**Background**

Survey contractors map quarries, fields and building sites from the air. One person drives out, unpacks, flies several batteries and moves on. They need a foldable quadcopter with a tilting mapping camera that travels in a car and can be repaired on site. The maker is a small metalworking shop that assembles by hand. It cannot cut carbon laminate, and any mould must earn its cost.

**Goals**

- Fly 40 minutes on one charge with 0.5 kg at the nose, camera and mount together.
- Carry the given camera: 250 g, 74 × 61 × 60 mm, two M3 threads in its back, 40 mm apart.
- Keep the camera looking straight down while the aircraft pitches 15° either way, and turn it to at least 80° forward. Picture overlap covers roll.
- Keep rotor vibration from blurring the pictures.
- Stamp each picture with a dual-band satellite position, follow terrain from 80 m up and sense obstacles ahead.
- Change the battery without tools. The motors must not start unless it is locked in.
- Change a leg or a blade in the field with hexagon keys.

**Constraints**

- Volume: 150 a year.
- Take-off mass: 5 kg at most.
- Folded, with camera and battery fitted: within 650 × 650 × 330 mm.
- Landing: 70 N upward or 56 N outward on one foot, and 10 g on the battery.
- Outdoor use in sun, dust and short showers.
- Works cost without the camera: 3,500 euros at most.

The designer's answer:

**What the flight asks for**

At the 5 kg limit the four rotors must lift 49 N. I size the hover at 44 N, or 4.5 kg, because the parts as drawn add up to about that, more than my first estimate of 3.9 kg. The other governing cases are a landing on one foot and a battery of about 1.5 kg at 10 g, which is 150 N.

**Getting into the car**

1. **Fixed arms, folding blades.** The motors stand on a 740 mm diagonal. With rigid propellers the aircraft would be at least 0.85 m long, however they are turned. With the blades folded back along the arms it measures about 576 × 597 × 296 mm. Folding arms would pack smaller, but the limit doesn't need it, and four hinges would add play and cost where the bending is greatest.

2. **482 mm propellers.** Hover power at a given thrust falls as the diameter grows. A 381 mm propeller would need about 482/381 = 1.27 times the power and cut 40 minutes to about 32. The large discs leave 31 mm between neighbours and about 9 mm, in plan, to the canopy's corners. The second gap sets the arms' length, because a tip that struck the canopy could bring the aircraft down. I allow 0.6 mm for play at the screws and pivots, 1.3 mm for a blade that grows with heat, damp and pull, 1.5 mm for the canopy's forming and its growth in heat, and 0.6 mm for an arm that leans in a hard landing. That is 4 mm, all that arms 5 mm shorter would leave. The longer ones ring about 2 Hz lower.

3. **Blades that stay folded.** Each root turns on a 5 mm stainless bush between two 7075 hub plates. A squeezed O-ring gives 43 N mm of friction, three times the blade's weight moment. At 4,500 rpm a 16.5 g blade with its centre 109 mm out pulls 0.0165 × 0.109 × 471² = 400 N, which straightens it.

**Lift and energy**

4. **Direct-drive motors.** A 300 rpm/V motor gives 0.032 N m per ampere. Hover takes 8.5 A in the windings, or 0.27 N m, against 0.35 rated. Full speed takes 19 A, or 0.6 N m, which is its peak. Four rotors then lift 4 × 24 = 96 N, nearly twice the limit weight. The shaft runs in two 695 ball bearings, and there is no reducer.

5. **Eighteen 21700 cells, six in series and three in parallel.** They hold 21.6 V × 15 Ah = 324 Wh in 1.22 kg. At 440 W, 40 minutes uses 293 Wh. Each speed controller may draw 16 A from the pack. With 2 A for the electronics the pack gives 66 A at most, below its 75 A rating and its 80 A fuse.

**Arms that must not ring with the rotors**

6. **16 mm square aluminium tube, 2 mm wall.** Carbon tube would be lighter, but the shop can't work it. Stiffness decides the wall, because the rotors hover at 50 Hz. Over the 253 mm free length the tube gives 48 N/mm, and with about 0.24 kg at its end it rings near 71 Hz on a rigid root. A 1 mm wall gives about 56 Hz, and a real root brings that closer to 50.

7. **Two 2 mm plates with blocks between them.** Milled C-blocks grip 45 mm of each arm, and two M3 bolts pass through everything. With 70 N on a foot, the arm sees about 50 MPa even with its bolt holes counted. 6061-T6 yields at about 275 MPa. The upper plate's service windows stay small, with ribs between them, because this plate carries the frame's twist in shear.

8. **Legs of 6 mm carbon rod, bought cut to length.** 56 N at 171 mm bends the rod to 450 MPa, less than half of what pultruded carbon bears. The socket's 10 mm spigot, bored to 6.1 mm, sees 56 N × 179 mm / 83 mm³ = 121 MPa, against a yield of 275. One screw holds each rod, so it can be changed in the field.

**A steady camera at a bearable price**

9. **One tilt axis on four silicone balls.** A three-axis gimbal would also correct roll, but the brief doesn't ask for that and the cost aim speaks against two more motors and a controller. A micro servo turns the camera from 20° back to 90° forward. At 0.5 kg and 8 mm off the axis it needs 0.04 N m, against 0.06 rated. A stub axle with a shoulder and clip takes side loads off the servo.

10. **The damper plate rests on top of the nose carrier.** Two arches reach round the carrier to the cheeks below. The balls work in compression, and a torn ball can't drop the camera.

**A battery that slides**

11. **The lid's edges run in two acetal rails.** A pack under the canopy would mean lifting the antennas at each change, and a strap wouldn't line up the plug. The lid overlaps each rail's lip by 4.2 mm. The cells sit 41 mm behind the centre and balance most of the camera's moment.

12. **An index plunger locks the pack.** It stays open by itself, and its sensor bars arming until the pin is home. Silicone domes press the pack back against the pin. The plug floats 0.7 mm, more than the pack can move sideways.

**Seeing the sky and the ground**

13. **Antennas stand on a plastic roof.** The survey helix has the middle. The compass puck sits on a forward strut, over 90 mm from the battery's leads. Its two screws are brass, because a tool could magnetise steel ones after calibration, and so close to the compass they would turn the heading wrong. A 100 m laser altimeter hangs beside the pack, and a range sensor looks out through the nose.

**How 150 a year are made**

- Flat plates: laser-cut 6061, 2 mm, with pressed-in nuts where a spanner can't reach.
- Root blocks, leg sockets, hub plates and trunnions: milled aluminium.
- Arms and posts: sawn aluminium, drilled in jigs. Rails: milled acetal. Arches and altimeter bracket: cut and bent 5052 sheet.
- Walls, end panels, strut and pedestal: printed ASA, which stands sunlight. Moulds for so many shapes wouldn't pay.
- Battery case, lid and cell holders: printed flame-retardant ABS. The case is painted outside, with the latch's track and the bumpers' seats masked.
- Canopy: one vacuum-formed ASA sheet with a drafted skirt.
- Blades: moulded PA6-GF30. At 1,200 a year I expect two moulds to pay, and the trailing edge keeps a 0.7 mm land so that it fills.
- Feet: moulded EPDM.
- Pivot bushes and tilt axle: turned stainless steel. Avionics tray: cut from 3 mm phenolic laminate.
- Bought: motors, controllers, servo, dampers, cells, protection board, plugs, plunger, avionics and antennas.
- Power board and speed controllers: lacquered before they are fitted, with their contacts and cooling faces masked.

**Leads**

- Three phase wires run inside each arm, and a printed plug keeps them off the root bolts.
- The battery's leads end in ring lugs on a power board that feeds the four controllers and makes 5 V and 12 V.
- Camera and servo leads cross the dampers in slack loops.

**Order of assembly**

1. Press the nuts into the lower plate; add blocks, posts, power board and controllers.
2. Fit the nose carrier and battery socket, and screw down the lugs.
3. Build each arm with its motor and leg, slide it in and plug in its phases.
4. Bolt on the upper plate, then the walls, dampers, rails, latch block and altimeter.
5. Fit the avionics tray, then the canopy with its antennas.
6. Hang the cheeks and slide the camera between them.
7. Slide in the pack, fit the plunger, and fit the propellers last.

For service, eight screws free the canopy, whose leads are long enough to unplug. One screw frees a leg. A blade comes out once its hub is opened.

**Check against the brief**

- 40 minutes: to be tested. The sum leaves just under 10% of the charge with 0.4 kg at the nose. With 0.5 kg the hover takes 440 × (4.6/4.5)^1.5 = 455 W, or 303 Wh, and leaves about 6%, with no allowance for wind. If the test falls short, the frame must lose mass or the cells gain capacity.
- 0.5 kg at the nose: the tilt servo is sized for it; the dampers are to be tested at that load. Camera and mount are estimated at 0.4 kg.
- Given camera: met; two M3 screws 40 mm apart hold it in its cage, and its 61 mm lens passes the deck's 66 mm hole.
- Tilt: met, 20° back and 90° forward, where 15° and 80° are asked. Roll stays uncorrected.
- Sharp pictures: to be tested. I estimate that the frame twists at 56 Hz and the arms ring near 68 Hz. Both lie above hover, but climbs pass through them. Even in a hover at 50 Hz the twist magnifies the shaking about five times, so the balls' isolation must be worked out before release, and the frame stiffened if that isn't enough.
- Position stamp, terrain and obstacles: the sensors are fitted and the altimeter is rated for 100 m; to be tested in flight.
- Battery change and lock: met; switch the pack off, pull the plunger and slide. The pin enters the case by 3.2 mm and draws back 4 mm, and its sensor bars arming until it is home.
- Field repair: met for legs and blades, with hexagon keys. Spare blades must come as matched pairs, or the propeller loses its balance.
- Mass: not yet shown. I estimate about 4.5 kg, or 4.6 kg with 0.5 kg at the nose, against 5 kg; to be weighed before release.
- Folded size: met, about 576 × 597 × 296 mm against 650 × 650 × 330 mm, if the hubs are first turned square to the arms.
- Landing: met by calculation for leg, socket and arm; the centre frame and the battery's mount are to be drop-tested.
- Sun, dust and showers: to be tested. Gaskets seal the roof fittings, but the side vents are open, so the power board and speed controllers are lacquered against water and dust. The battery's ABS case stands sunlight less well than the ASA covers, so it is painted.
- Cost: not costed, so the limit of 3,500 euros stays open. The single tilt axis, printed covers and fixed arms serve it, but parts, labour and moulds must be priced before release.
- Volume: the processes suit 150 a year.

One more weak spot is the battery plug. It is rated for 40 A continuously and 90 A at peak, so 66 A is for bursts only. In a long climb at that current the plug could overheat. The autopilot is therefore set to cut a climb back as soon as the pack gives more than 40 A, about twice what a hover takes. This slows the climbs, and only the short corrections that keep the aircraft level may go higher. How long 66 A may last is to be tested.

design.py (build123d, millimetres) builds the pieces and their assembly, and ends with product, the parts list, where each made piece names the folder of its shop programs. Its other words: bodies: what moves as one, the first standing still; joins: how the copies of a body hold; joints: a tree, each at 0 in the pose drawn; stops: copies that meet at the end of a range; springs: their two ends; cables: drawn only; order: each copy with the way it comes from, and how far; show: about six seconds of the product at work; bends: pressed aside as the other moves; yearly: how many are made in a year; spec: the ratings, loads, sizes and flows of such a product; drives: what moves each axis; tools: tool points with their payload; balances: it walks, flies, swims or balances. Part 1 of 4:

FILE: design.py
"""Survey quadcopter: four fixed arms, folding blades, a damped tilting nose camera and a slide-in battery.

The nose points to -y and the aircraft's left side to +x.
"""

import functools
import math

from build123d import *


UP = (Align.CENTER, Align.CENTER, Align.MIN)
DOWN = (Align.CENTER, Align.CENTER, Align.MAX)
SIDES = (1, -1)
CORNERS = [(1, -1), (-1, -1), (1, 1), (-1, 1)]  # front left, front right, rear left, rear right
SHEET = 2
M3_CLEAR, M2_CLEAR, M2_SINK = 3.4, 2.4, 4.6
CLINCH_HOLE, LEAD_IN = 4.2, 0.3
INSERT_L, INSERT_DEPTH = 4, 5.5
ARM_GROMMET, NOSE_GROMMET, SIDE_GROMMET = (9, 6.6, 2, 11.6, 1.5), (12, 8, 2, 16, 2), (5, 3, 2, 7.8, 1.2)  # hole, bore, panel, flange and its thickness
SIDE_SLOT_L, GROMMET_SLIT = 9, 0.2  # each hole passes its lead's plug, and the grommet is slit to go round the lead afterwards

# Arms. A station is a distance along an arm from the aircraft's centre.
ARM, ARM_R = 16, 0.8
ARM_WALL = 2  # as stiff as 1 mm of carbon: with its motor the arm rings at 68 Hz, and the rotors hover at 50
ARM_Z = 187
ARM_OFFSET = 7.5  # each arm passes the centre on the side of the nose or tail
MOTOR_STATION = 370  # keeps the blades' tips 9 mm from the canopy's corners, in plan
ROOT_STATION = 72
CORNER_STATION = 117
ROOT_BOLTS = (80, 108)
WEB_SCREWS = (86, 102)
ARM_TIP, TIP_SLANT = 37, 37  # beyond the motor's axis; degrees
TIP_NOTCH_W, TIP_NOTCH_L = 9, 3
WIRE_X, HEAD_ROOM = -23.2, 6.2  # the phases' grommet, and the way for the motor screws' heads
PLUG = ARM - 2 * ARM_WALL - 0.3
PLUG_WEB, PLUG_FLANGE, ROOT_PLUG_L, PHASE_LANE = 5.6, 1.2, 42, 4.4
BLOCK_H, BLOCK_WEB, BLOCK_SLOT = 24, 6, ARM + 0.1
WEB_OFFSET = ARM_OFFSET + ARM / 2 + BLOCK_WEB / 2

# Legs
LEG_D, LEG_SPLAY, LEG_X = 6, 5, -0.7  # carbon rod, which springs back from over 100 N sideways at the foot
LEG_DEPTH, LEG_BORE = 16, 6.1
LEG_SCREW_Z, LEG_SCREW_L = 4.5, 4  # the screw that keeps the leg in, so that it can be changed in the field
SOCKET_X, SOCKET_TOP, SOCKET_FOOT, SOCKET_H = -1.5, 14, 9, 8
SPIGOT_D, SPIGOT_H, SPIGOT_PIN_Z, SPIGOT_PLAY, SPIGOT_CHAMFER = 10, ARM - 0.1, 12, 0.06, 0.3  # it bears in both walls of the tube
PIN_D, PIN_WALL, PIN_CHAMFER, PIN_SLOT = 3, 0.6, 0.6, 0.36  # spring pin ISO 8752
FOOT_D, FOOT_H, FOOT_SOLE, FOOT_R = 9, 18, 3, 2
FOOT_GRIP = 0.5  # the bore is stretched over the leg
SOCKET_Z = ARM_Z - ARM / 2
FOOT_Z = (FOOT_D / 2 - FOOT_R) * math.sin(math.radians(LEG_SPLAY)) - FOOT_R * (1 - math.cos(math.radians(LEG_SPLAY)))
LEG_REACH = (SOCKET_Z - SOCKET_H - FOOT_Z) / math.cos(math.radians(LEG_SPLAY))
LEG_L = LEG_REACH - FOOT_SOLE + LEG_DEPTH

# Motors
MOUNT_D, MOUNT_BORE, MOUNT_VENT_R = 62, 11, 25
MOTOR_Z = ARM_Z + ARM / 2 + SHEET
MOTOR_D, MOTOR_TOP, MOTOR_SEAT = 63, 12.5, 14.5
MOTOR_PCD, MOTOR_THREAD = 25, 7.5  # four M3 on a 25 mm circle
PROP_PITCH, PROP_PILOT, PROP_THREAD = 12, 4, 4.4  # two M3 12 mm apart, round a 4 mm pilot
STATOR_D, STATOR_BORE, STACK, STACK_Z, TEETH, POLES = 55, 32, 5, 3.5, 24, 28
RING_WALL, RING_Z, RING_H, MAGNET_T = 1.7, 2, 7, 2
BEARING_BORE, BEARING_D, BEARING_W, BEARING_ZS = 5, 13, 4, (0.8, 5.8)  # 695ZZ
BELL_SLOTS = 8
BASE_VENTS, BASE_VENT_PITCH = 234, 6  # three slits in the base's rim; degrees

# Propellers
PIVOT = 21  # from the motor's axis
HUB_W, HUB_END, HUB_BLOCK = 13, 10, 13.3
HUB_LOWER_T, HUB_UPPER_T, HUB_HOLE = 3, 2, 3.2
HUB_SINK, HUB_FIELD, HUB_FIELD_R = 1.2, [(5.2, 10.5), (1.8, 16)], 1.8  # the sunk field round the hub screws: depth, a quarter of its corners, their radius
PILOT_DEPTH, BUSH_D, BUSH_BORE, BUSH_CHAMFER = 3, 5, 3.2, 0.2
WASHER_BORE, WASHER_D, WASHER_T, SHIM_T = 5.3, 10, 1, 0.2
CORD, CORD_GAP = 1.5, 1.2  # an O-ring, squeezed by a fifth, presses shim, root and thrust washer together with 35 N
ROOT_D, ROOT_T, ROOT_L, ROOT_BORE = 15, 4, 7, 5.2
TONGUE = (31, 8, 2.6, 6)  # its end: span, width, underside, top
AEROFOILS = [  # span, leading edge, trailing edge, their heights, thickness, camber as a share of the chord
    (ROOT_L, 7.3, -7.3, 2.1, 1.5, 2.6, 0),
    (15, 8.6, -11, 3, 0.9, 2.6, 0.008),
    (24, 10.3, -16, 4.1, 0.1, 2.6, 0.018),
    (33, 11.7, -22.5, 5.3, -0.7, 2.6, 0.03),
    (40, 12.4, -29, 6.1, -1.2, 2.6, 0.04),
    (220, 6, -11.7, 6.2, 3.9, 1.4, 0.06),
]
TRAILING_EDGE = 0.7  # a land that fills
FOLD = 180
HUB_Z = MOTOR_Z + MOTOR_SEAT
HUB_GAP = CORD_GAP + SHIM_T + ROOT_T + WASHER_T
ROOT_Z = HUB_Z + HUB_LOWER_T + CORD_GAP + SHIM_T
HUB_TOP = HUB_Z + HUB_LOWER_T + HUB_GAP + HUB_UPPER_T

# Centre frame
FLOOR_Z = ARM_Z - BLOCK_H / 2  # top of the lower plate
UNDER_Z = FLOOR_Z - SHEET
CEILING_Z = FLOOR_Z + BLOCK_H
DECK_Z = CEILING_Z + SHEET  # top of the upper plate
BODY_X, BODY_Y, LOBE_X = 72, 108.5, 54
NOTCH_Y, NOTCH_X, NOTCH_MOUTH = 99.5, 22, 28
WALL, WALL_TOP = 2, 212
WALL_LAND = 0.8  # the mitre against each arm is blunted
WALL_SEAT, WALL_GAP = 40, 0.4  # each side wall stands on its middle only, so that the frame flexes without it
POST_W, POST_L, POST_Y, POST_SCREW_Y = 8, 14, 30.5, 27.5
POST_X = BODY_X - WALL - POST_W / 2
WALL_SCREW_Y, WALL_SCREW_DZ = 33.5, 6
VENT_Y, VENT_PITCH, VENT_ROW, VENT_L, VENT_H = 51, 6.4, 4.2, 4.4, 1.8
RIB_X, RIB_PITCH, RIBS, RIB_W, RIB_H = 30.5, 4.2, 6, 2.2, 1.3
FIELD_W, FIELD_H, FIELD_Z, FIELD_DEPTH = 38, 18, 5, 0.6  # the sunk field in each end panel's notch
PANEL_SCREW = (40, 101)
GROMMET, SMALL_GROMMET = (30, -89), (66, 45)
HAND_WINDOW = (45, 40)  # over each speed controller's phase plugs
PLUG_WINDOW_D, SUPPLY_WINDOW, SUPPLY_WINDOW_X = 32, (30, 30, 7), 37  # over the board's plugs and the XT30s; the ribs between them carry the frame's twist
SENSOR_WINDOW, SENSOR_WINDOW_Y, TERMINAL_WINDOW = (44, 16, 6), -68, (26, 10)  # for the sensor and CAN leads, and a key on the terminals
RADIO_WINDOW_D, RADIO_WINDOW_Y = 24, 64  # for the radio's lead
CLIP_Y, CLIP_BASE, CLIP_DROP, LEAD_D = -72, 10, 3, 2.6  # clips that relieve the leads to the camera and its servo

# Canopy
SKIRT_Z, SKIN, SKIRT_GAP, SKIRT_R = 200, 2.3, 0.3, 2.5
SKIRT_DRAFT, SKIRT_TRIM, SEAT_SLOPE, INSERT_PROUD = 1.5, 3, 30, 0.3  # for the forming tool
SKIRT_SCREW_Z, SKIRT_SCREW_X, SKIRT_SCREW_Y = 208, 41, 49.5
ROOF_XS = (24, 31, 49, 79, 92)  # edge of the channel, both edges of the ridge, the skirt, past the corner
ROOF = [(0, 232, 235.5, 220.1), (40, 230.5, 233.6, 219.3), (75, 226.5, 228.9, 217.8), (100, 222.4, 223.6, 217.3), (114, 219.8, 220.8, 217.2)]  # y; channel, ridge, skirt
PAD_Y, PAD_END, PAD_X, PAD_Z = 53, 80, 12.5, 230
WINDOW_W, WINDOW_H, WINDOW_R, WINDOW_Z = 30, 13, 2.5, 210
PEDESTAL_Z, PEDESTAL_W, PEDESTAL_L, PEDESTAL_H, PEDESTAL_SCREW = 231, 34, 52, 18, 17
HELIX_D, HELIX_H = 28, 45
AERIAL_X, AERIAL_Y, AERIAL_Z, AERIAL_W, AERIAL_T, AERIAL_H = 41.5, 98, 222, 30, 5.5, 63.5
AERIAL_SEAT, AERIAL_COLLAR = 11, (11, 1.5)  # a flat for the nut, and the collar that holds the O-ring
AERIAL_SKIN, STRUT_SKIN, NOTCH_SKIN = 2, 2.4, 2  # the formed sheet's thickness under these seats and in the notches
SMA_D, SMA_L, HELIX_STUD, SMA_HOLE, SEAT_T = 6, 11, 17, 6.5, 2.4
SMA_GRIP, SMA_NUT_L, SMA_ELBOW, SMA_TAIL = 4, 8, 5, 9  # right-angle SMA plug
SEAL_CORD, SEAL_GROOVE = 1, (1.4, 0.75)  # an O-ring under each antenna; its groove's width and depth
GASKET_T, GASKET_W, GASKET_DEPTH, GASKET_RIM, GASKET_ROOM = 1.5, 2, 1, 1, 0.2  # foam rings under the pedestal and the strut, squeezed by a third
PEDESTAL_BORE = 20
STRUT_Z, STRUT_Y = 223, -87
STRUT = [(0, 26, 24, 0), (10, 16, 22, -7), (57, 16, 24, -46)]  # height, width, length, centre
STRUT_SCREW, STRUT_BORE_Y, STRUT_BORE = (6, 3), -3, 8  # the lead's way passes a 4-way JST GH plug
PUCK_Y, PUCK_Z, PUCK_D, PUCK_H, PUCK_RIM = -151, 283, 71, 12.5, 8.7
PUCK_SCREW, PUCK_SEAT_D, PUCK_SEAT_T = (13, -4), 40, 3

# Electronics
BOARD_W, BOARD_YS, BOARD_T, BOARD_R, BOARD_HOLES, BOARD_REAR_HOLE, BOARD_SPACER = 60, (-46, 63), 1.6, 3, 30.5, (24, 58), 3
TERMINAL, TERMINAL_W, TERMINAL_H, TERMINAL_PITCH, TERMINAL_HOLE = (7.5, -38), 10, 7, 4.435, 1.85  # M5 board terminals for the pack's leads
LUG_PALM, LUG_T, LUG_TUBE, LUG_REACH, LUG_BARREL = 8.5, 1.7, 4.8, 15.75, 7  # their ring lugs
ESC_PAD_X, ESC_PAD_YS, ESC_PAD_HOLE = 26, (4.5, 9.5), 1.8  # an XT30 socket for each speed controller
BOARD_PLUGS = {"radio": (-14.5, 6), "signals": (-2, 6), "autopilot": (12, 6), "camera": (-11, -6), "event": (-0.5, -6), "servo": (8, -6)}  # JST GH, no two alike
ESC_X, ESC_Y, ESC_W, ESC_L, ESC_T, ESC_PAD_T = 41, 17, 18, 30, 3.5, 1
BULLET_D, BULLET_L, BULLET_PITCH = 4.6, 8, 5  # sockets for the motor's 3.5 mm plugs
POLE_X, SENSOR_Y, SENSOR_X, SENSOR_EYE, SENSOR_SCREW_X = 5.5, -64, 7, 10, 19.5
TRAY_X, TRAY_WAIST, TRAY_Y0, TRAY_Y1 = 35, 22, -62, 84
TRAY_T = 3  # as stiff as 2 mm of glass laminate, so that the autopilot's seat rings well above the rotors' hover
STANDOFF_H, STANDOFF_AF, STANDOFF_STUD, STANDOFF_RELIEF, STANDOFF_DEPTH = 5, 5.5, 6, 0.75, 3.5
PILOT, PILOT_Y, PILOT_PAD = (40, 54, 14), -32, 2
RECEIVER, RECEIVER_Y = (44, 32, 10), 32
RADIO, RADIO_Y, UNIT_SCREW_X = (62, 26, 11), 66, 16
RANGER, RANGER_SCREW, RANGER_EAR = (33, 10, 16), (21, -92), 2.5
BOARD_Z = FLOOR_Z + BOARD_SPACER
BOARD_TOP = BOARD_Z + BOARD_T
TERMINAL_TOP = BOARD_TOP + TERMINAL_H
POWER_Z = TERMINAL_TOP + LUG_TUBE / 2
TRAY_Z = DECK_Z + STANDOFF_H
TRAY_TOP = TRAY_Z + TRAY_T
RANGER_Y = RANGER[1] / 2 - NOTCH_Y

# Camera mount
CAMERA_Y = -162
CARRIER_Z, CARRIER_X, CARRIER_NOSE, CARRIER_TAIL = UNDER_Z - SHEET, 41, -197, -77
LIP_L, LIP_W, LIP_H = 44, 8, 3  # the rounded lip on the carrier's nose
TRUSS_W, TRUSS_L, TRUSS_Y, TRUSS_WEB = 22, 36, -150, 2.4
DAMPER_X, DAMPER_Y, DAMPER_H, DAMPER_NECK, DAMPER_D, DAMPER_BORE = 31, 21, 10, 10, 15, 6
TOP_PLATE_X, TOP_PLATE_Y, LOBE_R = 45, 18, 11
TOP_PLATE_Z = UNDER_Z + DAMPER_H
SAG = 2
ARCH_W, ARCH_R, ARCH_END, LUG_X, LUG_Y, LUG_W, LUG_BLEND = 40, 22, 149, 39.5, 10, 9, 3
ARCH_Z = TOP_PLATE_Z + SHEET
CHEEK_X = TOP_PLATE_X + ARCH_R + SHEET  # inner face
CHEEK_TOP, CHEEK_KNEE, CHEEK_BOTTOM, CHEEK_TOE, CHEEK_SCREW_Z = 160, 137, 103, -38, 154.5
CHEEK_SLOT, CHEEK_SLOT_PITCH, CHEEK_SLOT_W = ((-16, 125), (-5, 145)), 9.5, 4
TILT_Z, TILT_RANGE = 113, (-20, 90)
CAMERA_DECK_X, CAMERA_DECK_Y, CAMERA_DECK_Z, LENS_HOLE = 50, 38, 109, 66
TRUNNION_L, TRUNNION_T, TRUNNION_FOOT, TRUNNION_SOLE, TRUNNION_H = 34, 4, 8, 4, 13
TRUNNION_SCREW, HORN_SCREW_YS, HORN_HOLE, TILT_BUSH_D = (45, 12.5), (-6.5, -12), 2.2, 5.5
AXLE_D, AXLE_THREAD, AXLE_CHAMFER, JOURNAL_D, BUSH_FLANGE = 8, 8, 0.4, 3.96, 0.75
AXLE_PLAY = 0.1  # on each side of the idle trunnion, between the axle's shoulder and its clip, which take side loads off the servo
E_CLIP_BORE, E_CLIP_D, E_CLIP_T, E_CLIP_GROOVE, E_CLIP_LAND = 3.2, 7, 0.6, 0.65, 1.6  # DIN 6799
CAGE_X, CAGE_Y, CAGE_TOP, CAGE_T, CAGE_POST, CAGE_BOSS = 39, 32.5, 150, 2.6, (9, 5), (37.5, 31)
CAMERA, CAMERA_SCREW = (74, 54, 30), (20, 12)
LENS_D, LENS_Z = 61, 88
SERVO_L, SERVO_W, SERVO_UP, SERVO_DOWN, SERVO_EARS, SERVO_HOLES, SERVO_MID, EAR_T = 22.8, 12.2, 6.8, 15.9, 32.3, 27.8, -5.3, 2.5  # micro servo
COVER_L, COVER_W, COVER_H = 35, 17, 17.8
SERVO_LEAD_Z = 10  # outside the cheek
HORN_X = CAMERA_DECK_X + TRUNNION_T
AXLE_L = CHEEK_X - HORN_X - BUSH_FLANGE - AXLE_PLAY
E_CLIP_Z = AXLE_L + BUSH_FLANGE + TRUNNION_T + 2 * AXLE_PLAY
JOURNAL_L = E_CLIP_Z + E_CLIP_GROOVE + E_CLIP_LAND - AXLE_L

# Battery
CASE_X, CASE_Y, CASE_L, CASE_Z, CASE_H = 51, 19, 188, 89, 78
CASE_SIDE, CASE_END, CASE_FLOOR, LID_T, LID_X = 2.2, 2.2, 1.5, 2.6, 55.5
GROOVE_Y, GROOVE_PITCH, GROOVES, GROOVE_W, GROOVE_L, GROOVE_ZS, GROOVE_DEPTH = 22.5, 20.5, 8, 6, 31, (109.5, 150), 1.1
LID_SCREW, LID_SLEEVE, LID_LEAD_IN = (46.5, 87), (3.2, 4.5, 2), 1  # metal sleeves take the screws' clamp off the plastic
HANGER_RIBS = (-1, 2)  # the pack hangs on the lid screws over these ribs between the grooves, before and behind its centre of mass
FLOOR_RIB_W, FLOOR_RIB_H = 2.4, 7
LOOP_W, LOOP_L, LOOP_BAR = 58, 23, 6  # the pull loop
SWITCH_X, SWITCH_Z, SWITCH_PANEL = -41.5, 135, 1.2  # the power switch, and the wall that it snaps into
CELL_D, CELL_L, CELL_PITCH, COLUMNS, ROWS, PACK_Y = 21.2, 70, 22.5, 6, 3, 41  # 21700 cells
PACK_VOLTS = 21.6
HOLDER_X, HOLDER_T, HOLDER_L, BUSBAR_T = 28, 6, 139, 0.2
MONITOR, MONITOR_Y, MONITOR_SCREW_X, MONITOR_BOSS = (70, 30, 1.6), -53, 31, 6
PLUG_Z, PLUG_W, PLUG_H, PLUG_NOSE, PLUG_FLANGE_H, PLUG_FLANGE_T, PLUG_SCREW_X = 156, 21, 10, 8, 19.5, 7.5, 18.5  # XT90
PLUG_FLOAT, SOCKET_GAP, TIP_GAP = 0.7, 1.5, 1.2  # the plug floats further than the pack can move in its rails, and never bottoms
SHOULDER_D, SHOULDER_L, SHOULDER_THREAD, PLUG_WASHER, PLUG_FOAM = 4, 6, 7, (4.3, 9, 0.8), 4  # it hangs on two shoulder screws and a foam pad
FUSE_X, FUSE_Z, FUSE_BASE, FUSE_STUDS, FUSE_H, FUSE_SCREW_X = 20.5, 126, (46, 16, 7), 30, 15, 8  # MIDI fuse
SOCKET_SCREW = (17, -85)
RAIL_X, RAIL_L, RAIL_H, RAIL_PLAY, RAIL_GROOVE, RAIL_NOTCH_D = 62, 184, 13, 0.3, 3, 10
RAIL_MID_Y, RAIL_SIDE_YS, RAIL_SIDE_Z = 10, (62, 80), 163.5
FLARE_L, FLARE_DOWN, FLARE_UP = 12, 2.5, 2  # the groove's mouths
STOP_L, STOP_GAP, STOP_W = 10, 0.6, 4  # a lug on each side of the case meets the rail's end just past the latch
BUMPER_X, BUMPER_Z, BUMPER_D, BUMPER_H, BUMPER_SEAT, BUMPER_SQUEEZE = 58.7, 163.5, 5, 4, 4.6, 0.6  # a dome on each lug presses into a cone in the rail's end
LATCH_W, LATCH_L, LATCH_H, LATCH_PIN, LATCH_TRAVEL, LATCH_THREAD = 15, 30, 18, 4, 4, 8  # index plunger M8 x 1
LATCH_GAP, LATCH_HOLE, LATCH_TRACK, LATCH_RAMP = 0.8, 4.8, 7, 14  # the bumpers hold the hole's front against the pin
LATCH_SENSOR = (7, 11, 4)  # on the plunger's hexagon
CASE_TOP = CASE_Z + CASE_H
CASE_FRONT = CASE_Y - CASE_L / 2
PACK_Z = (CASE_Z + CASE_FLOOR + CASE_TOP) / 2
RAIL_Z = UNDER_Z - RAIL_H
PLUG_Y = CASE_FRONT + SHOULDER_L - PLUG_WASHER[2]  # the face of its flange
SOCKET_Y = CASE_FRONT - SOCKET_GAP  # its mouth
STOP_Y = RAIL_L / 2 - BUMPER_SEAT / 2 + BUMPER_D / 2 * (math.sqrt(2) - 1) + BUMPER_H - BUMPER_SQUEEZE  # the lug's face
LATCH_X, LATCH_Z = -CASE_X - LATCH_GAP - LATCH_W / 2, RAIL_Z - LATCH_H / 2

# Altimeter beside the battery
HEEL_Y, HEEL_W, HEEL_Z, HEEL_R, HEEL_L = 84, 8, 96, 2, 10  # where the bend starts; it ends 1 mm off the battery
BRACKET = [(HEEL_Y + HEEL_W / 2, 100), (90, 106), (90, 168), (56, 168), (56, 160), (70, 160), (45, 150), (45, 121), (HEEL_Y - HEEL_W / 2, 104)]  # y, z
ALTIMETER, ALTIMETER_Y, ALTIMETER_Z, ALTIMETER_SCREW_Y = (23, 43, 26), 55.5, 127, 9
ALTIMETER_BAND, ALTIMETER_SLOPE, ALTIMETER_EAR, ALTIMETER_EAR_T = -2.5, 4, (84.5, 105), 1.5
ALTIMETER_X = RAIL_X + SHEET


def on_arm(station, offset):
    """A point in the rear left quarter; offset is across the arm, toward the tail."""
    return (station - offset) / math.sqrt(2), (station + offset) / math.sqrt(2)


def mirrored(x, y):
    return [(sx * x, sy * y) for sx, sy in CORNERS]


def both(x, y):
    return [(x, y), (-x, y)]


RAIL_SCREW_X, RAIL_SCREW_Y = on_arm(WEB_SCREWS[1], WEB_OFFSET)
DAMPERS = mirrored(DAMPER_X, DAMPER_Y)
BOARD_SCREWS = mirrored(BOARD_HOLES / 2, BOARD_HOLES / 2) + both(*BOARD_REAR_HOLE)


def tapped(d, at, to, male=False):
    return {"male": male, "d": d, "pitch": {2: 0.4, 2.5: 0.45, 3: 0.5, 5: 0.8, 6: 0.75, 8: 1}[d], "from": list(at), "to": list(to)}


# ---------------------------------------------------------------- centre frame


def body_outline(grow=0, radius=1, notch=NOTCH_Y):
    """The plan of the body's wall: a notched nose and tail, and a corner over each arm."""
    side = ARM / 2 - ARM_OFFSET
    quarter = [
        (BODY_X, BODY_X - side * math.sqrt(2)),
        on_arm(CORNER_STATION, -side),
        on_arm(CORNER_STATION, WEB_OFFSET + BLOCK_WEB / 2),
        (LOBE_X, BODY_Y),
        (NOTCH_MOUTH, BODY_Y),
        (NOTCH_X, notch),
    ]
    half = quarter + [(-x, y) for x, y in reversed(quarter)]
    with BuildSketch() as plan:
        Polygon(*half, *[(-x, -y) for x, y in half], align=None)
        if grow:
            offset(amount=grow, kind=Kind.INTERSECTION)
        if radius:
            fillet(plan.vertices(), radius)
    return plan.sketch


def arm_holes(stations, across):
    return [p for s in stations for p in mirrored(*on_arm(s, across))]


LOWER_NUTS_BELOW = arm_holes(ROOT_BOLTS, ARM_OFFSET) + BOARD_SCREWS
LOWER_NUTS_ABOVE = mirrored(RAIL_SCREW_X, RAIL_MID_Y) + both(*SOCKET_SCREW)
SOCKET_WINDOW = (20, 10, -86)  # width, length, y


def make_lower_plate():
    outline = body_outline()
    with BuildPart() as plate:
        with BuildSketch():
            add(outline)
            with Locations(*LOWER_NUTS_BELOW, *LOWER_NUTS_ABOVE):
                Circle(CLINCH_HOLE / 2, mode=Mode.SUBTRACT)
            with Locations(*arm_holes(WEB_SCREWS, WEB_OFFSET), *mirrored(POST_X, POST_SCREW_Y), *mirrored(*PANEL_SCREW), *[(SENSOR_SCREW_X, SENSOR_Y + s * 4) for s in SIDES]):
                Circle(M3_CLEAR / 2, mode=Mode.SUBTRACT)
            with Locations(*both(*GROMMET)):
                Circle(NOSE_GROMMET[0] / 2, mode=Mode.SUBTRACT)
            with Locations(*both(*SMALL_GROMMET)):
                SlotOverall(SIDE_SLOT_L, SIDE_GROMMET[0], rotation=90, mode=Mode.SUBTRACT)
            with Locations((0, SOCKET_WINDOW[2])):
                RectangleRounded(*SOCKET_WINDOW[:2], 2, mode=Mode.SUBTRACT)
            with Locations((0, 46)):  # lightening, closed by the battery's lid
                RectangleRounded(34, 46, 12, mode=Mode.SUBTRACT)
            with Locations((0, -39)):
                RectangleRounded(34, 32, 12, mode=Mode.SUBTRACT)
        extrude(amount=SHEET)
    return plate.part


def make_upper_plate():
    outline = body_outline(-WALL - 0.3)
    with BuildPart() as plate:
        with BuildSketch():
            add(outline)
            with Locations(*arm_holes(ROOT_BOLTS, ARM_OFFSET), *arm_holes(WEB_SCREWS[:1], WEB_OFFSET), *mirrored(POST_X, POST_SCREW_Y)):
                Circle(M3_CLEAR / 2, mode=Mode.SUBTRACT)
            with Locations(*both(*RANGER_SCREW)):
                Circle(CLINCH_HOLE / 2, mode=Mode.SUBTRACT)
            Circle(PLUG_WINDOW_D / 2, mode=Mode.SUBTRACT)
            with Locations(*both(SUPPLY_WINDOW_X, 0)):
                RectangleRounded(*SUPPLY_WINDOW, mode=Mode.SUBTRACT)
            with Locations((0, SENSOR_WINDOW_Y)):
                RectangleRounded(*SENSOR_WINDOW, mode=Mode.SUBTRACT)
            with Locations((0, TERMINAL[1])):
                SlotOverall(*TERMINAL_WINDOW, mode=Mode.SUBTRACT)
            with Locations((0, RADIO_WINDOW_Y)):
                Circle(RADIO_WINDOW_D / 2, mode=Mode.SUBTRACT)
            with Locations(*mirrored(*HAND_WINDOW)):
                RectangleRounded(24, 22, 6, mode=Mode.SUBTRACT)
        extrude(amount=SHEET)
    return plate.part


BLOCK_L = CORNER_STATION - ROOT_STATION
WEB_Y = WEB_OFFSET - ARM_OFFSET


def make_root_block():
    """A C that grips the arm's root; x runs along the arm, and it is turned over for the other hand."""
    with BuildPart() as block:
        with BuildSketch(Plane.YZ):
            with Locations((BLOCK_WEB / 2, 0)):
                Rectangle(ARM + BLOCK_WEB, BLOCK_H)
            Rectangle(ARM, BLOCK_SLOT, mode=Mode.SUBTRACT)
        extrude(amount=BLOCK_L)
        lips = block.edges().filter_by(Axis.X).group_by(Axis.Y)[0].filter_by(lambda e: abs(e.center().Z) < BLOCK_H / 2 - 1)
        chamfer(lips, LEAD_IN)
        with Locations(*[(s - ROOT_STATION, 0) for s in ROOT_BOLTS]):
            Cylinder(M3_CLEAR / 2, BLOCK_H, mode=Mode.SUBTRACT)
        with Locations(*[(s - ROOT_STATION, WEB_Y) for s in WEB_SCREWS]):
            Cylinder(1.5, BLOCK_H, mode=Mode.SUBTRACT)
    return block.part


def make_side_post():
    with BuildPart() as post:
        Box(POST_W, POST_L, BLOCK_H)
        with Locations((0, POST_SCREW_Y - POST_Y)):
            Cylinder(1.5, BLOCK_H, mode=Mode.SUBTRACT)
        with Locations(*[Location((0, WALL_SCREW_Y - POST_Y, s * WALL_SCREW_DZ), (0, 90, 0)) for s in SIDES]):
            Cylinder(1.25, POST_W, mode=Mode.SUBTRACT)
    return post.part


def make_side_wall():
    """x = 0 is the outer face, z = 0 stands on the lower plate."""
    end = BODY_X - (ARM / 2 - ARM_OFFSET + 0.2) * math.sqrt(2)
    screw_z = SKIRT_SCREW_Z - FLOOR_Z
    with BuildPart() as wall:
        with BuildSketch():
            mitre = [(0, end - WALL_LAND), (-WALL_LAND, end - WALL_LAND), (-WALL, end - WALL)]
            Polygon(*mitre, *[(x, -y) for x, y in reversed(mitre)], align=None)
        extrude(amount=WALL_TOP - FLOOR_Z)
        with BuildSketch(Plane.YZ.offset(-WALL)):  # bosses for the canopy's screws
            with Locations(*both(SKIRT_SCREW_Y, screw_z)):
                Circle(4)
        extrude(amount=-4)
        with BuildSketch(Plane.YZ):
            with Locations(*both(VENT_Y, BLOCK_H / 2)):
                with GridLocations(VENT_PITCH, VENT_ROW, 4, 5):
                    SlotOverall(VENT_L, VENT_H)
            with Locations(*[(y, BLOCK_H / 2 + z) for y, z in mirrored(WALL_SCREW_Y, WALL_SCREW_DZ)]):
                Circle(1.45)
            with Locations(*both(SKIRT_SCREW_Y, screw_z)):
                Circle(1.5)
            with Locations(*both((WALL_SEAT + end) / 2, 0)):
                Rectangle(end, 2 * WALL_GAP)
        extrude(amount=-WALL - 4, mode=Mode.SUBTRACT)
    return wall.part


def make_end_panel():
    """The ribbed tail; turned round it is the nose. z = 0 stands on the lower plate."""
    outer, inner = body_outline(), body_outline(-WALL)
    edge = (WEB_OFFSET + BLOCK_WEB / 2 + 0.2) * math.sqrt(2)
    screw_z, top = SKIRT_SCREW_Z - FLOOR_Z, WALL_TOP - FLOOR_Z
    with BuildPart() as panel:
        with BuildSketch():
            add(outer)
            add(inner, mode=Mode.SUBTRACT)
            Polygon((0, edge), (100, edge + 100), (-100, edge + 100), align=None, mode=Mode.INTERSECT)
        extrude(amount=top)
        with BuildSketch():
            with Locations(*[(s * (RIB_X + k * RIB_PITCH), BODY_Y) for s in SIDES for k in range(RIBS)]):
                RectangleRounded(RIB_W, 2 * RIB_H, 0.6)
        extrude(amount=SKIRT_Z - FLOOR_Z - 0.3)
        with BuildSketch():  # feet
            with Locations(*both(PANEL_SCREW[0], PANEL_SCREW[1] + 1.25)):
                RectangleRounded(9, 11, 2)
        extrude(amount=8)
        for x in (SKIRT_SCREW_X, -SKIRT_SCREW_X):  # bosses for the canopy's screws
            with BuildSketch(Plane.YZ.offset(x)):
                back = BODY_Y - WALL
                Polygon((back, top), (back - 3, top), (back - 3, screw_z - 3.5), (back, screw_z - 6.5), align=None)
            extrude(amount=4, both=True)
        with BuildSketch(Plane.XZ.offset(-NOTCH_Y)):
            with Locations((0, FIELD_Z + FIELD_H / 2)):
                RectangleRounded(FIELD_W, FIELD_H, 1.5)
        extrude(amount=FIELD_DEPTH, taper=45, mode=Mode.SUBTRACT)
        with Locations((0, NOTCH_Y, DECK_Z - FLOOR_Z)):  # opening for the range sensor
            Box(RANGER[0] + 3, 10, top, align=UP, mode=Mode.SUBTRACT)
        with Locations(*both(*PANEL_SCREW)):
            Cylinder(2, INSERT_DEPTH + 1, align=UP, mode=Mode.SUBTRACT)
        with Locations(*[Location((s * SKIRT_SCREW_X, BODY_Y, screw_z), (90, 0, 0)) for s in SIDES]):
            Cylinder(1.5, 12, mode=Mode.SUBTRACT)
    return panel.part


# ---------------------------------------------------------------- arms and legs; x = 0 is the motor's axis

ARM_START = ROOT_STATION - MOTOR_STATION
TIP_RUN = math.tan(math.radians(TIP_SLANT))
MOTOR_HOLES = [(MOTOR_PCD / 2, 0), (-MOTOR_PCD / 2, 0), (0, MOTOR_PCD / 2), (0, -MOTOR_PCD / 2)]
CROSS_PIN_Z = SPIGOT_PIN_Z - ARM / 2


def make_arm():
    with BuildPart() as arm:
        with BuildSketch(Plane.XZ):
            Polygon((ARM_START, -ARM / 2), (ARM_TIP - ARM * TIP_RUN, -ARM / 2), (ARM_TIP, ARM / 2), (ARM_START, ARM / 2), align=None)
        extrude(amount=ARM / 2, both=True)
        fillet(arm.edges().filter_by(Axis.X), ARM_R)
        Box(3 * MOTOR_STATION, ARM - 2 * ARM_WALL, ARM - 2 * ARM_WALL, mode=Mode.SUBTRACT)
        with Locations(*[(s - MOTOR_STATION, 0) for s in ROOT_BOLTS], *MOTOR_HOLES[:2]):
            Cylinder(M3_CLEAR / 2, ARM, mode=Mode.SUBTRACT)
        with Locations(*MOTOR_HOLES[:2]):
            Cylinder(HEAD_ROOM / 2, ARM, align=DOWN, mode=Mode.SUBTRACT)
        with Locations((SOCKET_X, 0)):
            Cylinder(SPIGOT_D / 2, ARM, mode=Mode.SUBTRACT)
        with Locations((SOCKET_X, 0, -ARM / 2)):
            Cone(SPIGOT_D / 2 + LEAD_IN, SPIGOT_D / 2, LEAD_IN, align=UP, mode=Mode.SUBTRACT)
        with Locations(Location((SOCKET_X, 0, CROSS_PIN_Z), (90, 0, 0))):
            Cylinder(PIN_D / 2, ARM, mode=Mode.SUBTRACT)
        with BuildSketch():
            with Locations((WIRE_X, 0)):
                Circle(ARM_GROMMET[0] / 2)
            with Locations((ARM_TIP, 0)):
                RectangleRounded(2 * TIP_NOTCH_L + 2, TIP_NOTCH_W, 2)
        extrude(amount=ARM, mode=Mode.SUBTRACT)
    return arm.part


def make_root_plug():  # goes in with the phases laid in its sides, and keeps them off the bolts
    with BuildPart() as plug:
        with BuildSketch(Plane.YZ):
            Rectangle(PLUG_WEB, PLUG)
            with Locations((0, (PLUG - PLUG_FLANGE) / 2), (0, (PLUG_FLANGE - PLUG) / 2)):
                RectangleRounded(PLUG, PLUG_FLANGE, 0.3)
        extrude(amount=ROOT_PLUG_L)
        with Locations(*[(s - ROOT_STATION, 0) for s in ROOT_BOLTS]):
            Cylinder(M3_CLEAR / 2, PLUG, mode=Mode.SUBTRACT)
    return plug.part


def make_tip_plug():
    """Closes the tube's end; it stops on the leg socket's spigot, and the head of a motor screw keeps it in."""
    start, end = SOCKET_X + SPIGOT_D / 2, ARM_TIP - ARM / 2 * TIP_RUN - 1
    with BuildPart() as plug:
        with BuildSketch(Plane.XZ):
            Polygon((start, -PLUG / 2), (end - PLUG / 2 * TIP_RUN, -PLUG / 2), (end + PLUG / 2 * TIP_RUN - 1, PLUG / 2 - 1.3), (end + PLUG / 2 * TIP_RUN - 1, PLUG / 2), (start, PLUG / 2), align=None)
        extrude(amount=PLUG / 2, both=True)
        chamfer(plug.faces().sort_by(Axis.X)[0].edges(), 0.6)
        with Locations(MOTOR_HOLES[0]):
            Cylinder(HEAD_ROOM / 2, PLUG, mode=Mode.SUBTRACT)
    return plug.part


def make_motor_mount():
    with BuildPart() as mount:
        with BuildSketch():
            Circle(MOUNT_D / 2)
            Circle(MOUNT_BORE / 2, mode=Mode.SUBTRACT)
            with Locations(*MOTOR_HOLES):
                Circle(M3_CLEAR / 2, mode=Mode.SUBTRACT)
            with Locations((WIRE_X - 5, 0)):  # room for the grommet
                SlotCenterToCenter(10, ARM_GROMMET[3] + 0.4, mode=Mode.SUBTRACT)
            with PolarLocations(MOUNT_VENT_R - 3, 3, 45, 135):  # air for the windings
                Circle(6, mode=Mode.SUBTRACT)
            with PolarLocations(MOUNT_VENT_R - 3, 3, 225, 135):
                Circle(6, mode=Mode.SUBTRACT)
        extrude(amount=SHEET)
    return mount.part


LEG_SEAT = Location((LEG_X - SOCKET_X, 0, -SOCKET_H), (0, -LEG_SPLAY, 0))  # where the leg leaves its socket
LEG_SCREW = LEG_SEAT * Location((-LEG_D / 2 - LEG_SCREW_L, 0, LEG_SCREW_Z), (0, -90, 0))


def make_leg_socket():
    """z = 0 bears on the arm's underside."""
    with BuildPart() as socket:
        with BuildSketch(Plane.XZ):
            foot = LEG_X - SOCKET_X
            Polygon((foot - SOCKET_FOOT / 2, -SOCKET_H), (foot + SOCKET_FOOT / 2, -SOCKET_H), (SOCKET_TOP / 2, 0), (-SOCKET_TOP / 2, 0), align=None)
        extrude(amount=ARM / 2, both=True)
        Cylinder((SPIGOT_D - SPIGOT_PLAY) / 2, SPIGOT_H, align=UP)
        chamfer(socket.edges().group_by(Axis.Z)[-1], SPIGOT_CHAMFER)
        with Locations(LEG_SEAT * Pos(0, 0, LEG_DEPTH)):
            Cylinder(LEG_BORE / 2, 2 * LEG_DEPTH, align=DOWN, mode=Mode.SUBTRACT)
            Cone(LEG_BORE / 2, 0, 0.3 * LEG_BORE, align=UP, mode=Mode.SUBTRACT)
        with Locations(Location((0, 0, SPIGOT_PIN_Z), (90, 0, 0))):
            Cylinder(PIN_D / 2, ARM, mode=Mode.SUBTRACT)
        with Locations(LEG_SCREW):
            Cylinder(1.25, LEG_SCREW_L + LEG_D / 2, align=DOWN, mode=Mode.SUBTRACT)
    return socket.part


def make_leg():
    with BuildPart() as leg:
        Cylinder(LEG_D / 2, LEG_L, align=UP)
    return leg.part


def make_foot():
    with BuildPart() as foot:
        Cylinder(FOOT_D / 2, FOOT_H, align=UP)
        fillet(foot.edges().group_by(Axis.Z)[0], FOOT_R)
        with Locations((0, 0, FOOT_SOLE)):
            Cylinder((LEG_D - FOOT_GRIP) / 2, FOOT_H, align=UP, mode=Mode.SUBTRACT)
        chamfer(foot.edges().group_by(Axis.Z)[-1].sort_by(SortBy.LENGTH)[0], 0.4)
    return foot.part


# ---------------------------------------------------------------- motor, bought; z = 0 is its mounting face

TOOTH_W, YOKE_D, COIL = 2.2, 37, (7, 4.4, 1.3)  # a coil's length, width and overhang


def make_motor_base():
    with BuildPart() as base:
        with BuildSketch():
            Circle(MOUNT_D / 2)
            with PolarLocations(MOUNT_VENT_R - 2.5, 8):
                Circle(5.8, mode=Mode.SUBTRACT)
            with PolarLocations(MOUNT_D / 2, 3, BASE_VENTS, 3 * BASE_VENT_PITCH):
                Rectangle(3, 1.6, mode=Mode.SUBTRACT)
        extrude(amount=1.2)
        Cylinder(STATOR_BORE / 2 + 0.6, STACK_Z, align=UP)
        Cylinder(STATOR_BORE / 2, STACK_Z + STACK, align=UP)
        Cylinder(BEARING_D / 2 + 1.5, BEARING_ZS[1] + BEARING_W, align=UP)
        Cylinder(BEARING_D / 2 - 0.7, MOTOR_TOP, align=UP, mode=Mode.SUBTRACT)
        Cylinder(BEARING_D / 2, BEARING_ZS[0] + BEARING_W, align=UP, mode=Mode.SUBTRACT)
        with Locations((0, 0, BEARING_ZS[1])):
            Cylinder(BEARING_D / 2, BEARING_W, align=UP, mode=Mode.SUBTRACT)
        with Locations(*MOTOR_HOLES):
            Cylinder(1.5, STACK_Z + STACK, align=UP, mode=Mode.SUBTRACT)
    return base.part


def make_motor_stator():
    with BuildPart() as stator:
        with BuildSketch(Plane.XY.offset(STACK_Z)):
            Circle(STATOR_D / 2)
            Circle(STATOR_D / 2 - 1, mode=Mode.SUBTRACT)
            with PolarLocations(STATOR_D / 2, TEETH, 180 / TEETH):
                Rectangle(4, 1.6, mode=Mode.SUBTRACT)
            with PolarLocations((STATOR_D + YOKE_D) / 4 - 0.5, TEETH):
                Rectangle((STATOR_D - YOKE_D) / 2, TOOTH_W)
            Circle(YOKE_D / 2)
            Circle(STATOR_BORE / 2, mode=Mode.SUBTRACT)
        extrude(amount=STACK)
    return stator.part


def make_motor_windings():
    length, width, over = COIL
    with BuildPart() as windings:
        with Locations((0, 0, STACK_Z + STACK / 2)):
            with PolarLocations(YOKE_D / 2 + 0.3 + length / 2, TEETH):
                Box(length, width, STACK + 2 * over)
                Box(length, TOOTH_W, STACK, mode=Mode.SUBTRACT)
        with BuildSketch(Plane.XY.offset(STACK_Z - over)):  # the links between the coils
            Circle(YOKE_D / 2 + 1.5)
            Circle(YOKE_D / 2 - 1, mode=Mode.SUBTRACT)
        extrude(amount=0.8)
    return windings.part


def make_motor_ring():
    with BuildPart() as ring:
        with BuildSketch(Plane.XY.offset(RING_Z)):
            Circle(MOTOR_D / 2)
            Circle(MOTOR_D / 2 - RING_WALL, mode=Mode.SUBTRACT)
        extrude(amount=RING_H)
    return ring.part


def make_motor_magnets():
    outer = MOTOR_D / 2 - RING_WALL
    with BuildPart() as magnets:
        with BuildSketch(Plane.XY.offset(STACK_Z)):
            Circle(outer)
            Circle(outer - MAGNET_T, mode=Mode.SUBTRACT)
            with PolarLocations(outer - MAGNET_T, POLES):
                Rectangle(2 * MAGNET_T - 0.6, 1.2, mode=Mode.SUBTRACT)
        extrude(amount=STACK)
    return magnets.part


def make_motor_bell():
    r, low, boss = MOTOR_D / 2, RING_Z + RING_H, BEARING_ZS[1] + BEARING_W
    with BuildPart() as bell:
        with BuildSketch(Plane.XZ):
            Polygon(
                (BEARING_BORE / 2, boss), (3.6, boss), (3.6, boss + 0.2), (9, boss + 0.2), (10, MOTOR_TOP - 1.4), (r - 3.2, MOTOR_TOP - 1.4), (r - RING_WALL, low), (r, low),
                (r, low + 0.8), (r - 1.8, MOTOR_TOP), (9, MOTOR_TOP), (9, MOTOR_SEAT), (BEARING_BORE / 2, MOTOR_SEAT), align=None,
            )
        revolve(axis=Axis.Z)
        for k in range(BELL_SLOTS):
            with BuildSketch(Plane.YZ.rotated((0, 0, k * 360 / BELL_SLOTS)).offset(r - 5)):
                with Locations((0, low + 1.7)):
                    SlotOverall(17, 1.3)
            extrude(amount=6, mode=Mode.SUBTRACT)
        with Locations(*[(0, s * PROP_PITCH / 2, MOTOR_SEAT) for s in SIDES]):
            Cylinder(1.5, PROP_THREAD + 1, align=DOWN, mode=Mode.SUBTRACT)
    return bell.part


def make_motor_shaft():
    with BuildPart() as shaft:
        with Locations((0, 0, -1)):
            Cylinder(BEARING_BORE / 2, MOTOR_SEAT + 1, align=UP)
        Cylinder(PROP_PILOT / 2 - 0.02, MOTOR_SEAT + HUB_LOWER_T + 2, align=UP)
        chamfer(shaft.edges().group_by(Axis.Z)[-1], 0.4)
        with BuildSketch(Plane.XY.offset(BEARING_ZS[0])):
            Circle(BEARING_BORE / 2)
            Circle(2, mode=Mode.SUBTRACT)
        extrude(amount=-0.7, mode=Mode.SUBTRACT)
    return shaft.part


def make_motor_clip():
    with BuildPart() as clip:
        with BuildSketch(Plane.XY.offset(BEARING_ZS[0])):
            Circle(3.8)
            Circle(2, mode=Mode.SUBTRACT)
            with Locations((3, 0)):
                Rectangle(6, 3, mode=Mode.SUBTRACT)
        extrude(amount=-0.7)
    return clip.part


def make_ring(bore, outside, height):
    """Washers, spacers, inserts and bearing rings."""
    with BuildPart() as ring:
        with BuildSketch():
            Circle(outside / 2)
            Circle(bore / 2, mode=Mode.SUBTRACT)
        extrude(amount=height)
    return ring.part


# ---------------------------------------------------------------- propellers

HUB_SCREWS = [(0, s * PROP_PITCH / 2) for s in SIDES]
PIVOTS = [(0, s * PIVOT) for s in SIDES]


def hub_outline():
    with BuildSketch() as plan:
        half = [(HUB_END / 2, PIVOT + HUB_END / 2), (HUB_END / 2, PIVOT - 3), (HUB_W / 2, HUB_BLOCK), (HUB_W / 2, -HUB_BLOCK), (HUB_END / 2, 3 - PIVOT), (HUB_END / 2, -PIVOT - HUB_END / 2)]
        Polygon(*reversed(half + [(-x, -y) for x, y in half]), align=None)
        fillet([v for v in plan.vertices() if abs(v.Y) > PIVOT], HUB_END / 2 - 0.5)
        fillet([v for v in plan.vertices() if abs(abs(v.Y) - PIVOT + 3) < 0.01], 6)
    return plan.sketch


def hub_field():
    with BuildSketch() as plan:
        half = [(x, -y) for x, y in reversed(HUB_FIELD)] + HUB_FIELD
        Polygon(*half, *[(-x, -y) for x, y in half], align=None)
        fillet(plan.vertices(), HUB_FIELD_R)
    return plan.sketch


def make_lower_hub_plate():
    outline = hub_outline()
    with BuildPart() as plate:
        extrude(outline, HUB_LOWER_T)
        with Locations(Rot(180, 0, 0)):
            CounterSinkHole(PROP_PILOT / 2, PROP_PILOT / 2 + LEAD_IN, HUB_LOWER_T, 90)
        with Locations(*HUB_SCREWS):
            Cylinder(HUB_HOLE / 2, HUB_LOWER_T, align=UP, mode=Mode.SUBTRACT)
        with Locations(*PIVOTS):
            Cylinder(1.5, HUB_LOWER_T, align=UP, mode=Mode.SUBTRACT)
    return plate.part


def make_upper_hub_plate():
    """z = 0 is its top; the block under it spaces the plates and stops the blades."""
    outline, field = hub_outline(), hub_field()
    with BuildPart() as plate:
        extrude(outline, -HUB_UPPER_T)
        chamfer(plate.edges().group_by(Axis.Z)[-1], LEAD_IN)
        with Locations((0, 0, -HUB_UPPER_T)):
            Box(HUB_W, 2 * HUB_BLOCK, HUB_GAP, align=DOWN)
        extrude(field, -HUB_SINK, mode=Mode.SUBTRACT)
        with Locations(*HUB_SCREWS, *PIVOTS):
            Hole(HUB_HOLE / 2)
        with Locations(Location((0, 0, -HUB_UPPER_T - HUB_GAP), (180, 0, 0))):
            CounterSinkHole(PROP_PILOT / 2, PROP_PILOT / 2 + LEAD_IN, PILOT_DEPTH, 90)
    return plate.part


def make_pivot_bush():
    with BuildPart() as bush:
        Cylinder(BUSH_D / 2, HUB_GAP, align=UP)
        chamfer(bush.edges().filter_by(GeomType.CIRCLE), BUSH_CHAMFER)
        Cylinder(BUSH_BORE / 2, HUB_GAP, align=UP, mode=Mode.SUBTRACT)
    return bush.part


def make_friction_ring():
    with BuildPart() as ring:
        Torus((BUSH_D + CORD) / 2, CORD / 2)
    return ring.part


def camber_line(row, f):
    """Where a section's middle lies, across the blade and in height, at the share f of its chord."""
    _, lead, trail, lead_z, trail_z, _, camber = row
    return lead + (trail - lead) * f, lead_z + (trail_z - lead_z) * f + camber * (lead - trail) * 4 * f * (1 - f)


def aerofoil(row, hand):
    """One section: its back and its face, each from the leading edge, and the rounded trailing edge."""
    span, *_, thick, _ = row
    curves = []
    for way in SIDES:
        points = []
        for f in (0, 0.03, 0.12, 0.3, 0.55, 0.8, 1):
            y, z = camber_line(row, f)
            half = 1.3 * (thick - 0.4 * TRAILING_EDGE) * math.sqrt(f) * (1 - f) + TRAILING_EDGE / 2 * math.sqrt(f)
            points.append((span, hand * y, z + way * half))
        curves.append(Edge.make_spline(points, parameters=[0, 0.17, 0.35, 0.55, 0.74, 0.89, 1]))
    back, face = curves
    y, z = camber_line(row, 1)
    return Face(Wire([back, Edge.make_three_point_arc(back @ 1, (span, hand * (y - TRAILING_EDGE / 4), z), face @ 1), face]))


def blade_root():
    """The eye and the tongue that runs out onto the blade."""
    span, width, low, high = TONGUE
    with BuildPart() as root:
        with BuildSketch():
            Circle(ROOT_D / 2)
            Rectangle(ROOT_L, ROOT_D, align=(Align.MIN, Align.CENTER))
            Circle(ROOT_BORE / 2, mode=Mode.SUBTRACT)
        extrude(amount=ROOT_T)
        with BuildSketch(Plane.YZ.offset(ROOT_L)):
            Rectangle(ROOT_D, ROOT_T, align=(Align.CENTER, Align.MIN))
        with BuildSketch(Plane.YZ.offset(span)):
            with Locations((0, low)):
                Rectangle(width, high - low, align=(Align.CENTER, Align.MIN))
        loft(ruled=True)
    return root.part


def blade(hand):
    """x is the span; hand 1 turns anticlockwise."""
    sections = [aerofoil(row, hand) for row in AEROFOILS]
    root = blade_root()
    with BuildPart() as part:
        loft(sections[:-1])
        loft(sections[-2:], ruled=True)
        add(root)
    return part.part


def make_blade_ccw():
    return blade(1)


def make_blade_cw():
    return blade(-1)

# ---------------------------------------------------------------- canopy and what stands on it


def roof(drop):
    """All that lies under the arched roof: a shallow channel between two ridges, and shoulders that fall to the skirt."""
    sections = []
    for y, channel, ridge, skirt in [(-r[0], *r[1:]) for r in ROOF[:0:-1]] + ROOF:
        heights = (channel, ridge, ridge - (ridge - skirt) / 12, skirt, skirt - 2)
        half = [(x, z - drop - SKIRT_Z) for x, z in zip(ROOF_XS, heights)] + [(ROOF_XS[-1], -5)]
        sections.append(Face(Wire.make_polygon([(x, y, z) for x, z in half] + [(-x, y, z) for x, z in reversed(half)])))
    with BuildPart() as under:
        loft(sections)
    return under.part


def skirt_at(z):
    """How far the skirt's outside stands off the body's wall."""
    return SKIRT_GAP + SKIN + (WALL_TOP - z) * math.tan(math.radians(SKIRT_DRAFT))


def round_the_skirt(out):
    sides = [Location((sx * (BODY_X + out), sy * SKIRT_SCREW_Y, SKIRT_SCREW_Z), (0, sx * 90, 0)) for sx, sy in CORNERS]
    return sides + [Location((sx * SKIRT_SCREW_X, sy * (BODY_Y + out), SKIRT_SCREW_Z), (-sy * 90, 0, 0)) for sx, sy in CORNERS]


SKIRT_SCREWS = round_the_skirt(skirt_at(SKIRT_SCREW_Z))
STRUT_SCREWS = both(STRUT_SCREW[0], STRUT_Y + STRUT_SCREW[1])
PEDESTAL_SCREWS = [(0, s * PEDESTAL_SCREW) for s in SIDES]
AERIALS = both(AERIAL_X, AERIAL_Y)
SEATS = [  # x, y, height, width, length, corner radius, thickness
    (0, 0, PEDESTAL_Z, PEDESTAL_W, PEDESTAL_L, 9, SKIN),
    (0, STRUT_Y, STRUT_Z, STRUT[0][1], STRUT[0][2], 1.5, STRUT_SKIN),
    *[(x, y, AERIAL_Z, AERIAL_W, AERIAL_SEAT, 1, AERIAL_SKIN) for x, y in AERIALS],
]
ROOF_HOLES = [  # place, diameter
    *[(p, M3_CLEAR) for p in STRUT_SCREWS + PEDESTAL_SCREWS],
    *[(p, SMA_HOLE) for p in AERIALS],
    ((0, STRUT_Y + STRUT_BORE_Y), STRUT_BORE + 1),
    ((0, 0), PEDESTAL_BORE),
]


def canopy_form(inset=0):
    """The canopy as a solid, or with inset the room under it; both run on below the skirt's edge, z = 0."""
    notch = NOTCH_Y + (inset - NOTCH_SKIN if inset else 0)
    plans, top = [Pos(0, 0, z) * body_outline(skirt_at(SKIRT_Z + z) - inset, 0, notch) for z in (-SKIRT_TRIM, 50)], roof(inset)
    with BuildPart() as form:
        loft(plans, ruled=True)
        add(top, mode=Mode.INTERSECT)
        skirt = form.faces().filter_by(lambda f: abs(f.normal_at().Z) < 0.1).edges().filter_by(lambda e: e.center().Z > 1)
        if inset:  # the sheet bends round the corners of the notches
            fillet(skirt.filter_by(lambda e: abs(abs(e.center().X) - NOTCH_X) < 1 and e.bounding_box().size.Z > 10), SKIRT_R + inset)
        else:
            fillet(skirt, SKIRT_R)
        for s in SIDES:  # a raised pad at each end of the channel
            with BuildSketch(Plane.XY.offset(PAD_Z - SKIRT_Z - inset - 7)):
                Polygon(*[(x, s * y) for x, y in ((PAD_X + 6, PAD_Y - 6), (PAD_X + 10, PAD_END + 12), (-PAD_X - 10, PAD_END + 12), (-PAD_X - 6, PAD_Y - 6))], align=None)
            with BuildSketch(Plane((0, s * PAD_Y, PAD_Z - SKIRT_Z - inset), (1, 0, 0), (0, s * 0.08, 1))):
                x, y = PAD_X - inset / 2, PAD_END - PAD_Y - 5
                Polygon((x, 0), (x + 3, s * y), (-x - 3, s * y), (-x, 0), align=None)
            loft(ruled=True)
        for x, y, z, width, length, r, thickness in SEATS:
            with BuildSketch(Plane.XY.offset(z - SKIRT_Z - (thickness if inset else 0))):
                with Locations((x, y)):
                    RectangleRounded(width + 0.6 + inset, length + 0.6 + inset, r + inset / 2)
            extrude(amount=12, taper=-SEAT_SLOPE, mode=Mode.SUBTRACT)
    return form.part


def make_canopy():
    outside, room = canopy_form(), canopy_form(SKIN)
    with BuildPart() as canopy:
        add(outside)
        add(room, mode=Mode.SUBTRACT)
        split(bisect_by=Plane.XY)
        with BuildSketch(Plane.XZ.offset(NOTCH_Y - SKIN)):
            with Locations((0, WINDOW_Z - SKIRT_Z)):
                RectangleRounded(WINDOW_W, WINDOW_H, WINDOW_R)
        extrude(amount=3 * SKIN, mode=Mode.SUBTRACT)
        with BuildSketch():
            for place, d in ROOF_HOLES:
                with Locations(place):
                    Circle(d / 2)
        extrude(amount=50, mode=Mode.SUBTRACT)
        with Locations(*[Pos(0, 0, -SKIRT_Z) * place for place in SKIRT_SCREWS]):
            CounterSinkHole(M2_CLEAR / 2, M2_SINK / 2, 2 * SKIN, 90)
    return canopy.part


PEDESTAL_FOOT, STRUT_FOOT = (PEDESTAL_W, PEDESTAL_L, 9), (*STRUT[0][1:3], 1.5)  # width, length, corner radius


def gasket_outline(foot, room=0):
    """A ring just inside the edge of a foot, round its screws and its lead."""
    width, length, r = foot
    with BuildSketch() as ring:
        for inset, mode in ((GASKET_RIM + GASKET_ROOM - room, Mode.ADD), (GASKET_RIM + GASKET_ROOM + GASKET_W + room, Mode.SUBTRACT)):
            RectangleRounded(width - 2 * inset, length - 2 * inset, max(r, 4.5) - inset, mode=mode)
    return ring.sketch


def make_pedestal_gasket():
    outline = gasket_outline(PEDESTAL_FOOT)
    with BuildPart() as gasket:
        extrude(outline, GASKET_T)
    return gasket.part


def make_strut_gasket():
    outline = gasket_outline(STRUT_FOOT)
    with BuildPart() as gasket:
        extrude(outline, GASKET_T)
    return gasket.part


def make_pedestal():
    groove = gasket_outline(PEDESTAL_FOOT, GASKET_ROOM)
    with BuildPart() as pedestal:
        with BuildSketch():
            RectangleRounded(*PEDESTAL_FOOT)
        extrude(amount=1)
        with BuildSketch(Plane.XY.offset(1)):
            RectangleRounded(*PEDESTAL_FOOT)
        with BuildSketch(Plane.XY.offset(PEDESTAL_H)):
            RectangleRounded(HELIX_D + 1, HELIX_D + 1, HELIX_D / 2)
        loft(ruled=True)
        extrude(groove, GASKET_DEPTH, mode=Mode.SUBTRACT)
        Cylinder(PEDESTAL_BORE / 2, PEDESTAL_H - SEAT_T, align=UP, mode=Mode.SUBTRACT)
        Cylinder(SMA_HOLE / 2, PEDESTAL_H, align=UP, mode=Mode.SUBTRACT)
        with Locations(*PEDESTAL_SCREWS):
            Cylinder(2, INSERT_DEPTH + 1, align=UP, mode=Mode.SUBTRACT)
    return pedestal.part


STRUT_TOP = PUCK_Z - STRUT_Z
STRUT_EXIT = STRUT[2][3] - 4  # where the lead's way comes out under the puck


def make_puck_strut():
    groove = gasket_outline(STRUT_FOOT, GASKET_ROOM)
    with BuildPart() as strut:
        for z, width, length, y in STRUT:
            with BuildSketch(Plane.XY.offset(z)):
                with Locations((0, y)):
                    RectangleRounded(width, length, 1.5)
        loft(ruled=True)
        with BuildSketch(Plane.XY.offset(STRUT_TOP)):
            with Locations((0, PUCK_Y - STRUT_Y)):
                Circle(PUCK_SEAT_D / 2)
            with Locations((0, STRUT[2][3])):
                RectangleRounded(*STRUT[2][1:3], 1.5)
        extrude(amount=-PUCK_SEAT_T)
        for z, y in ((0, STRUT_BORE_Y), (STRUT_TOP, STRUT_EXIT)):  # the lead's way
            with BuildSketch(Plane.XY.offset(z)):
                with Locations((0, y)):
                    RectangleRounded(STRUT_BORE, STRUT_BORE, 2)
        loft(ruled=True, mode=Mode.SUBTRACT)
        extrude(groove, GASKET_DEPTH, mode=Mode.SUBTRACT)
        with Locations(*both(*STRUT_SCREW)):
            Cylinder(2, INSERT_DEPTH + 0.5, align=UP, mode=Mode.SUBTRACT)
        with Locations(*[(x, y + PUCK_Y - STRUT_Y, STRUT_TOP) for x, y in both(*PUCK_SCREW)]):
            Cylinder(M3_CLEAR / 2, PUCK_SEAT_T, align=DOWN, mode=Mode.SUBTRACT)
    return strut.part


def make_puck():
    with BuildPart() as puck:
        with BuildSketch(Plane.XZ) as half:
            Polygon((0, 0), (PUCK_D / 2 - 1, 0), (PUCK_D / 2, 1), (PUCK_D / 2, PUCK_RIM), (17.5, PUCK_H), (17, PUCK_H), (17, PUCK_H - 0.5), (16.3, PUCK_H - 0.5), (16.3, PUCK_H), (0, PUCK_H), align=None)
            fillet(half.vertices().group_by(Axis.X)[-1].sort_by(Axis.Y)[-1], 1.5)
        revolve(axis=Axis.Z)
        with Locations(*[(s * PUCK_D / 2, 0, 3) for s in SIDES]):  # status lights
            Box(1.6, 12, PUCK_H, align=UP, mode=Mode.SUBTRACT)
        with Locations(*[(s * (PUCK_D / 2 - 2), 0, PUCK_RIM) for s in SIDES]):
            Box(12, 12, PUCK_H, align=UP, mode=Mode.SUBTRACT)
        with Locations(*both(*PUCK_SCREW)):
            Cylinder(1.5, 6, align=UP, mode=Mode.SUBTRACT)
    return puck.part


SEAL_BORE = SMA_D + 1


def make_antenna_seal():
    with BuildPart() as seal:
        Torus((SEAL_BORE + SEAL_CORD) / 2, SEAL_CORD / 2)
    return seal.part


def seal_groove():
    return make_ring(SEAL_BORE, SEAL_BORE + 2 * SEAL_GROOVE[0], SEAL_GROOVE[1])


def make_helix_antenna():
    groove = seal_groove()
    with BuildPart() as antenna:
        Cylinder(HELIX_D / 2, HELIX_H, align=UP)
        fillet(antenna.edges().filter_by(GeomType.CIRCLE), 0.8)
        add(groove, mode=Mode.SUBTRACT)
        Cylinder(SMA_D / 2, HELIX_STUD, align=DOWN)
    return antenna.part
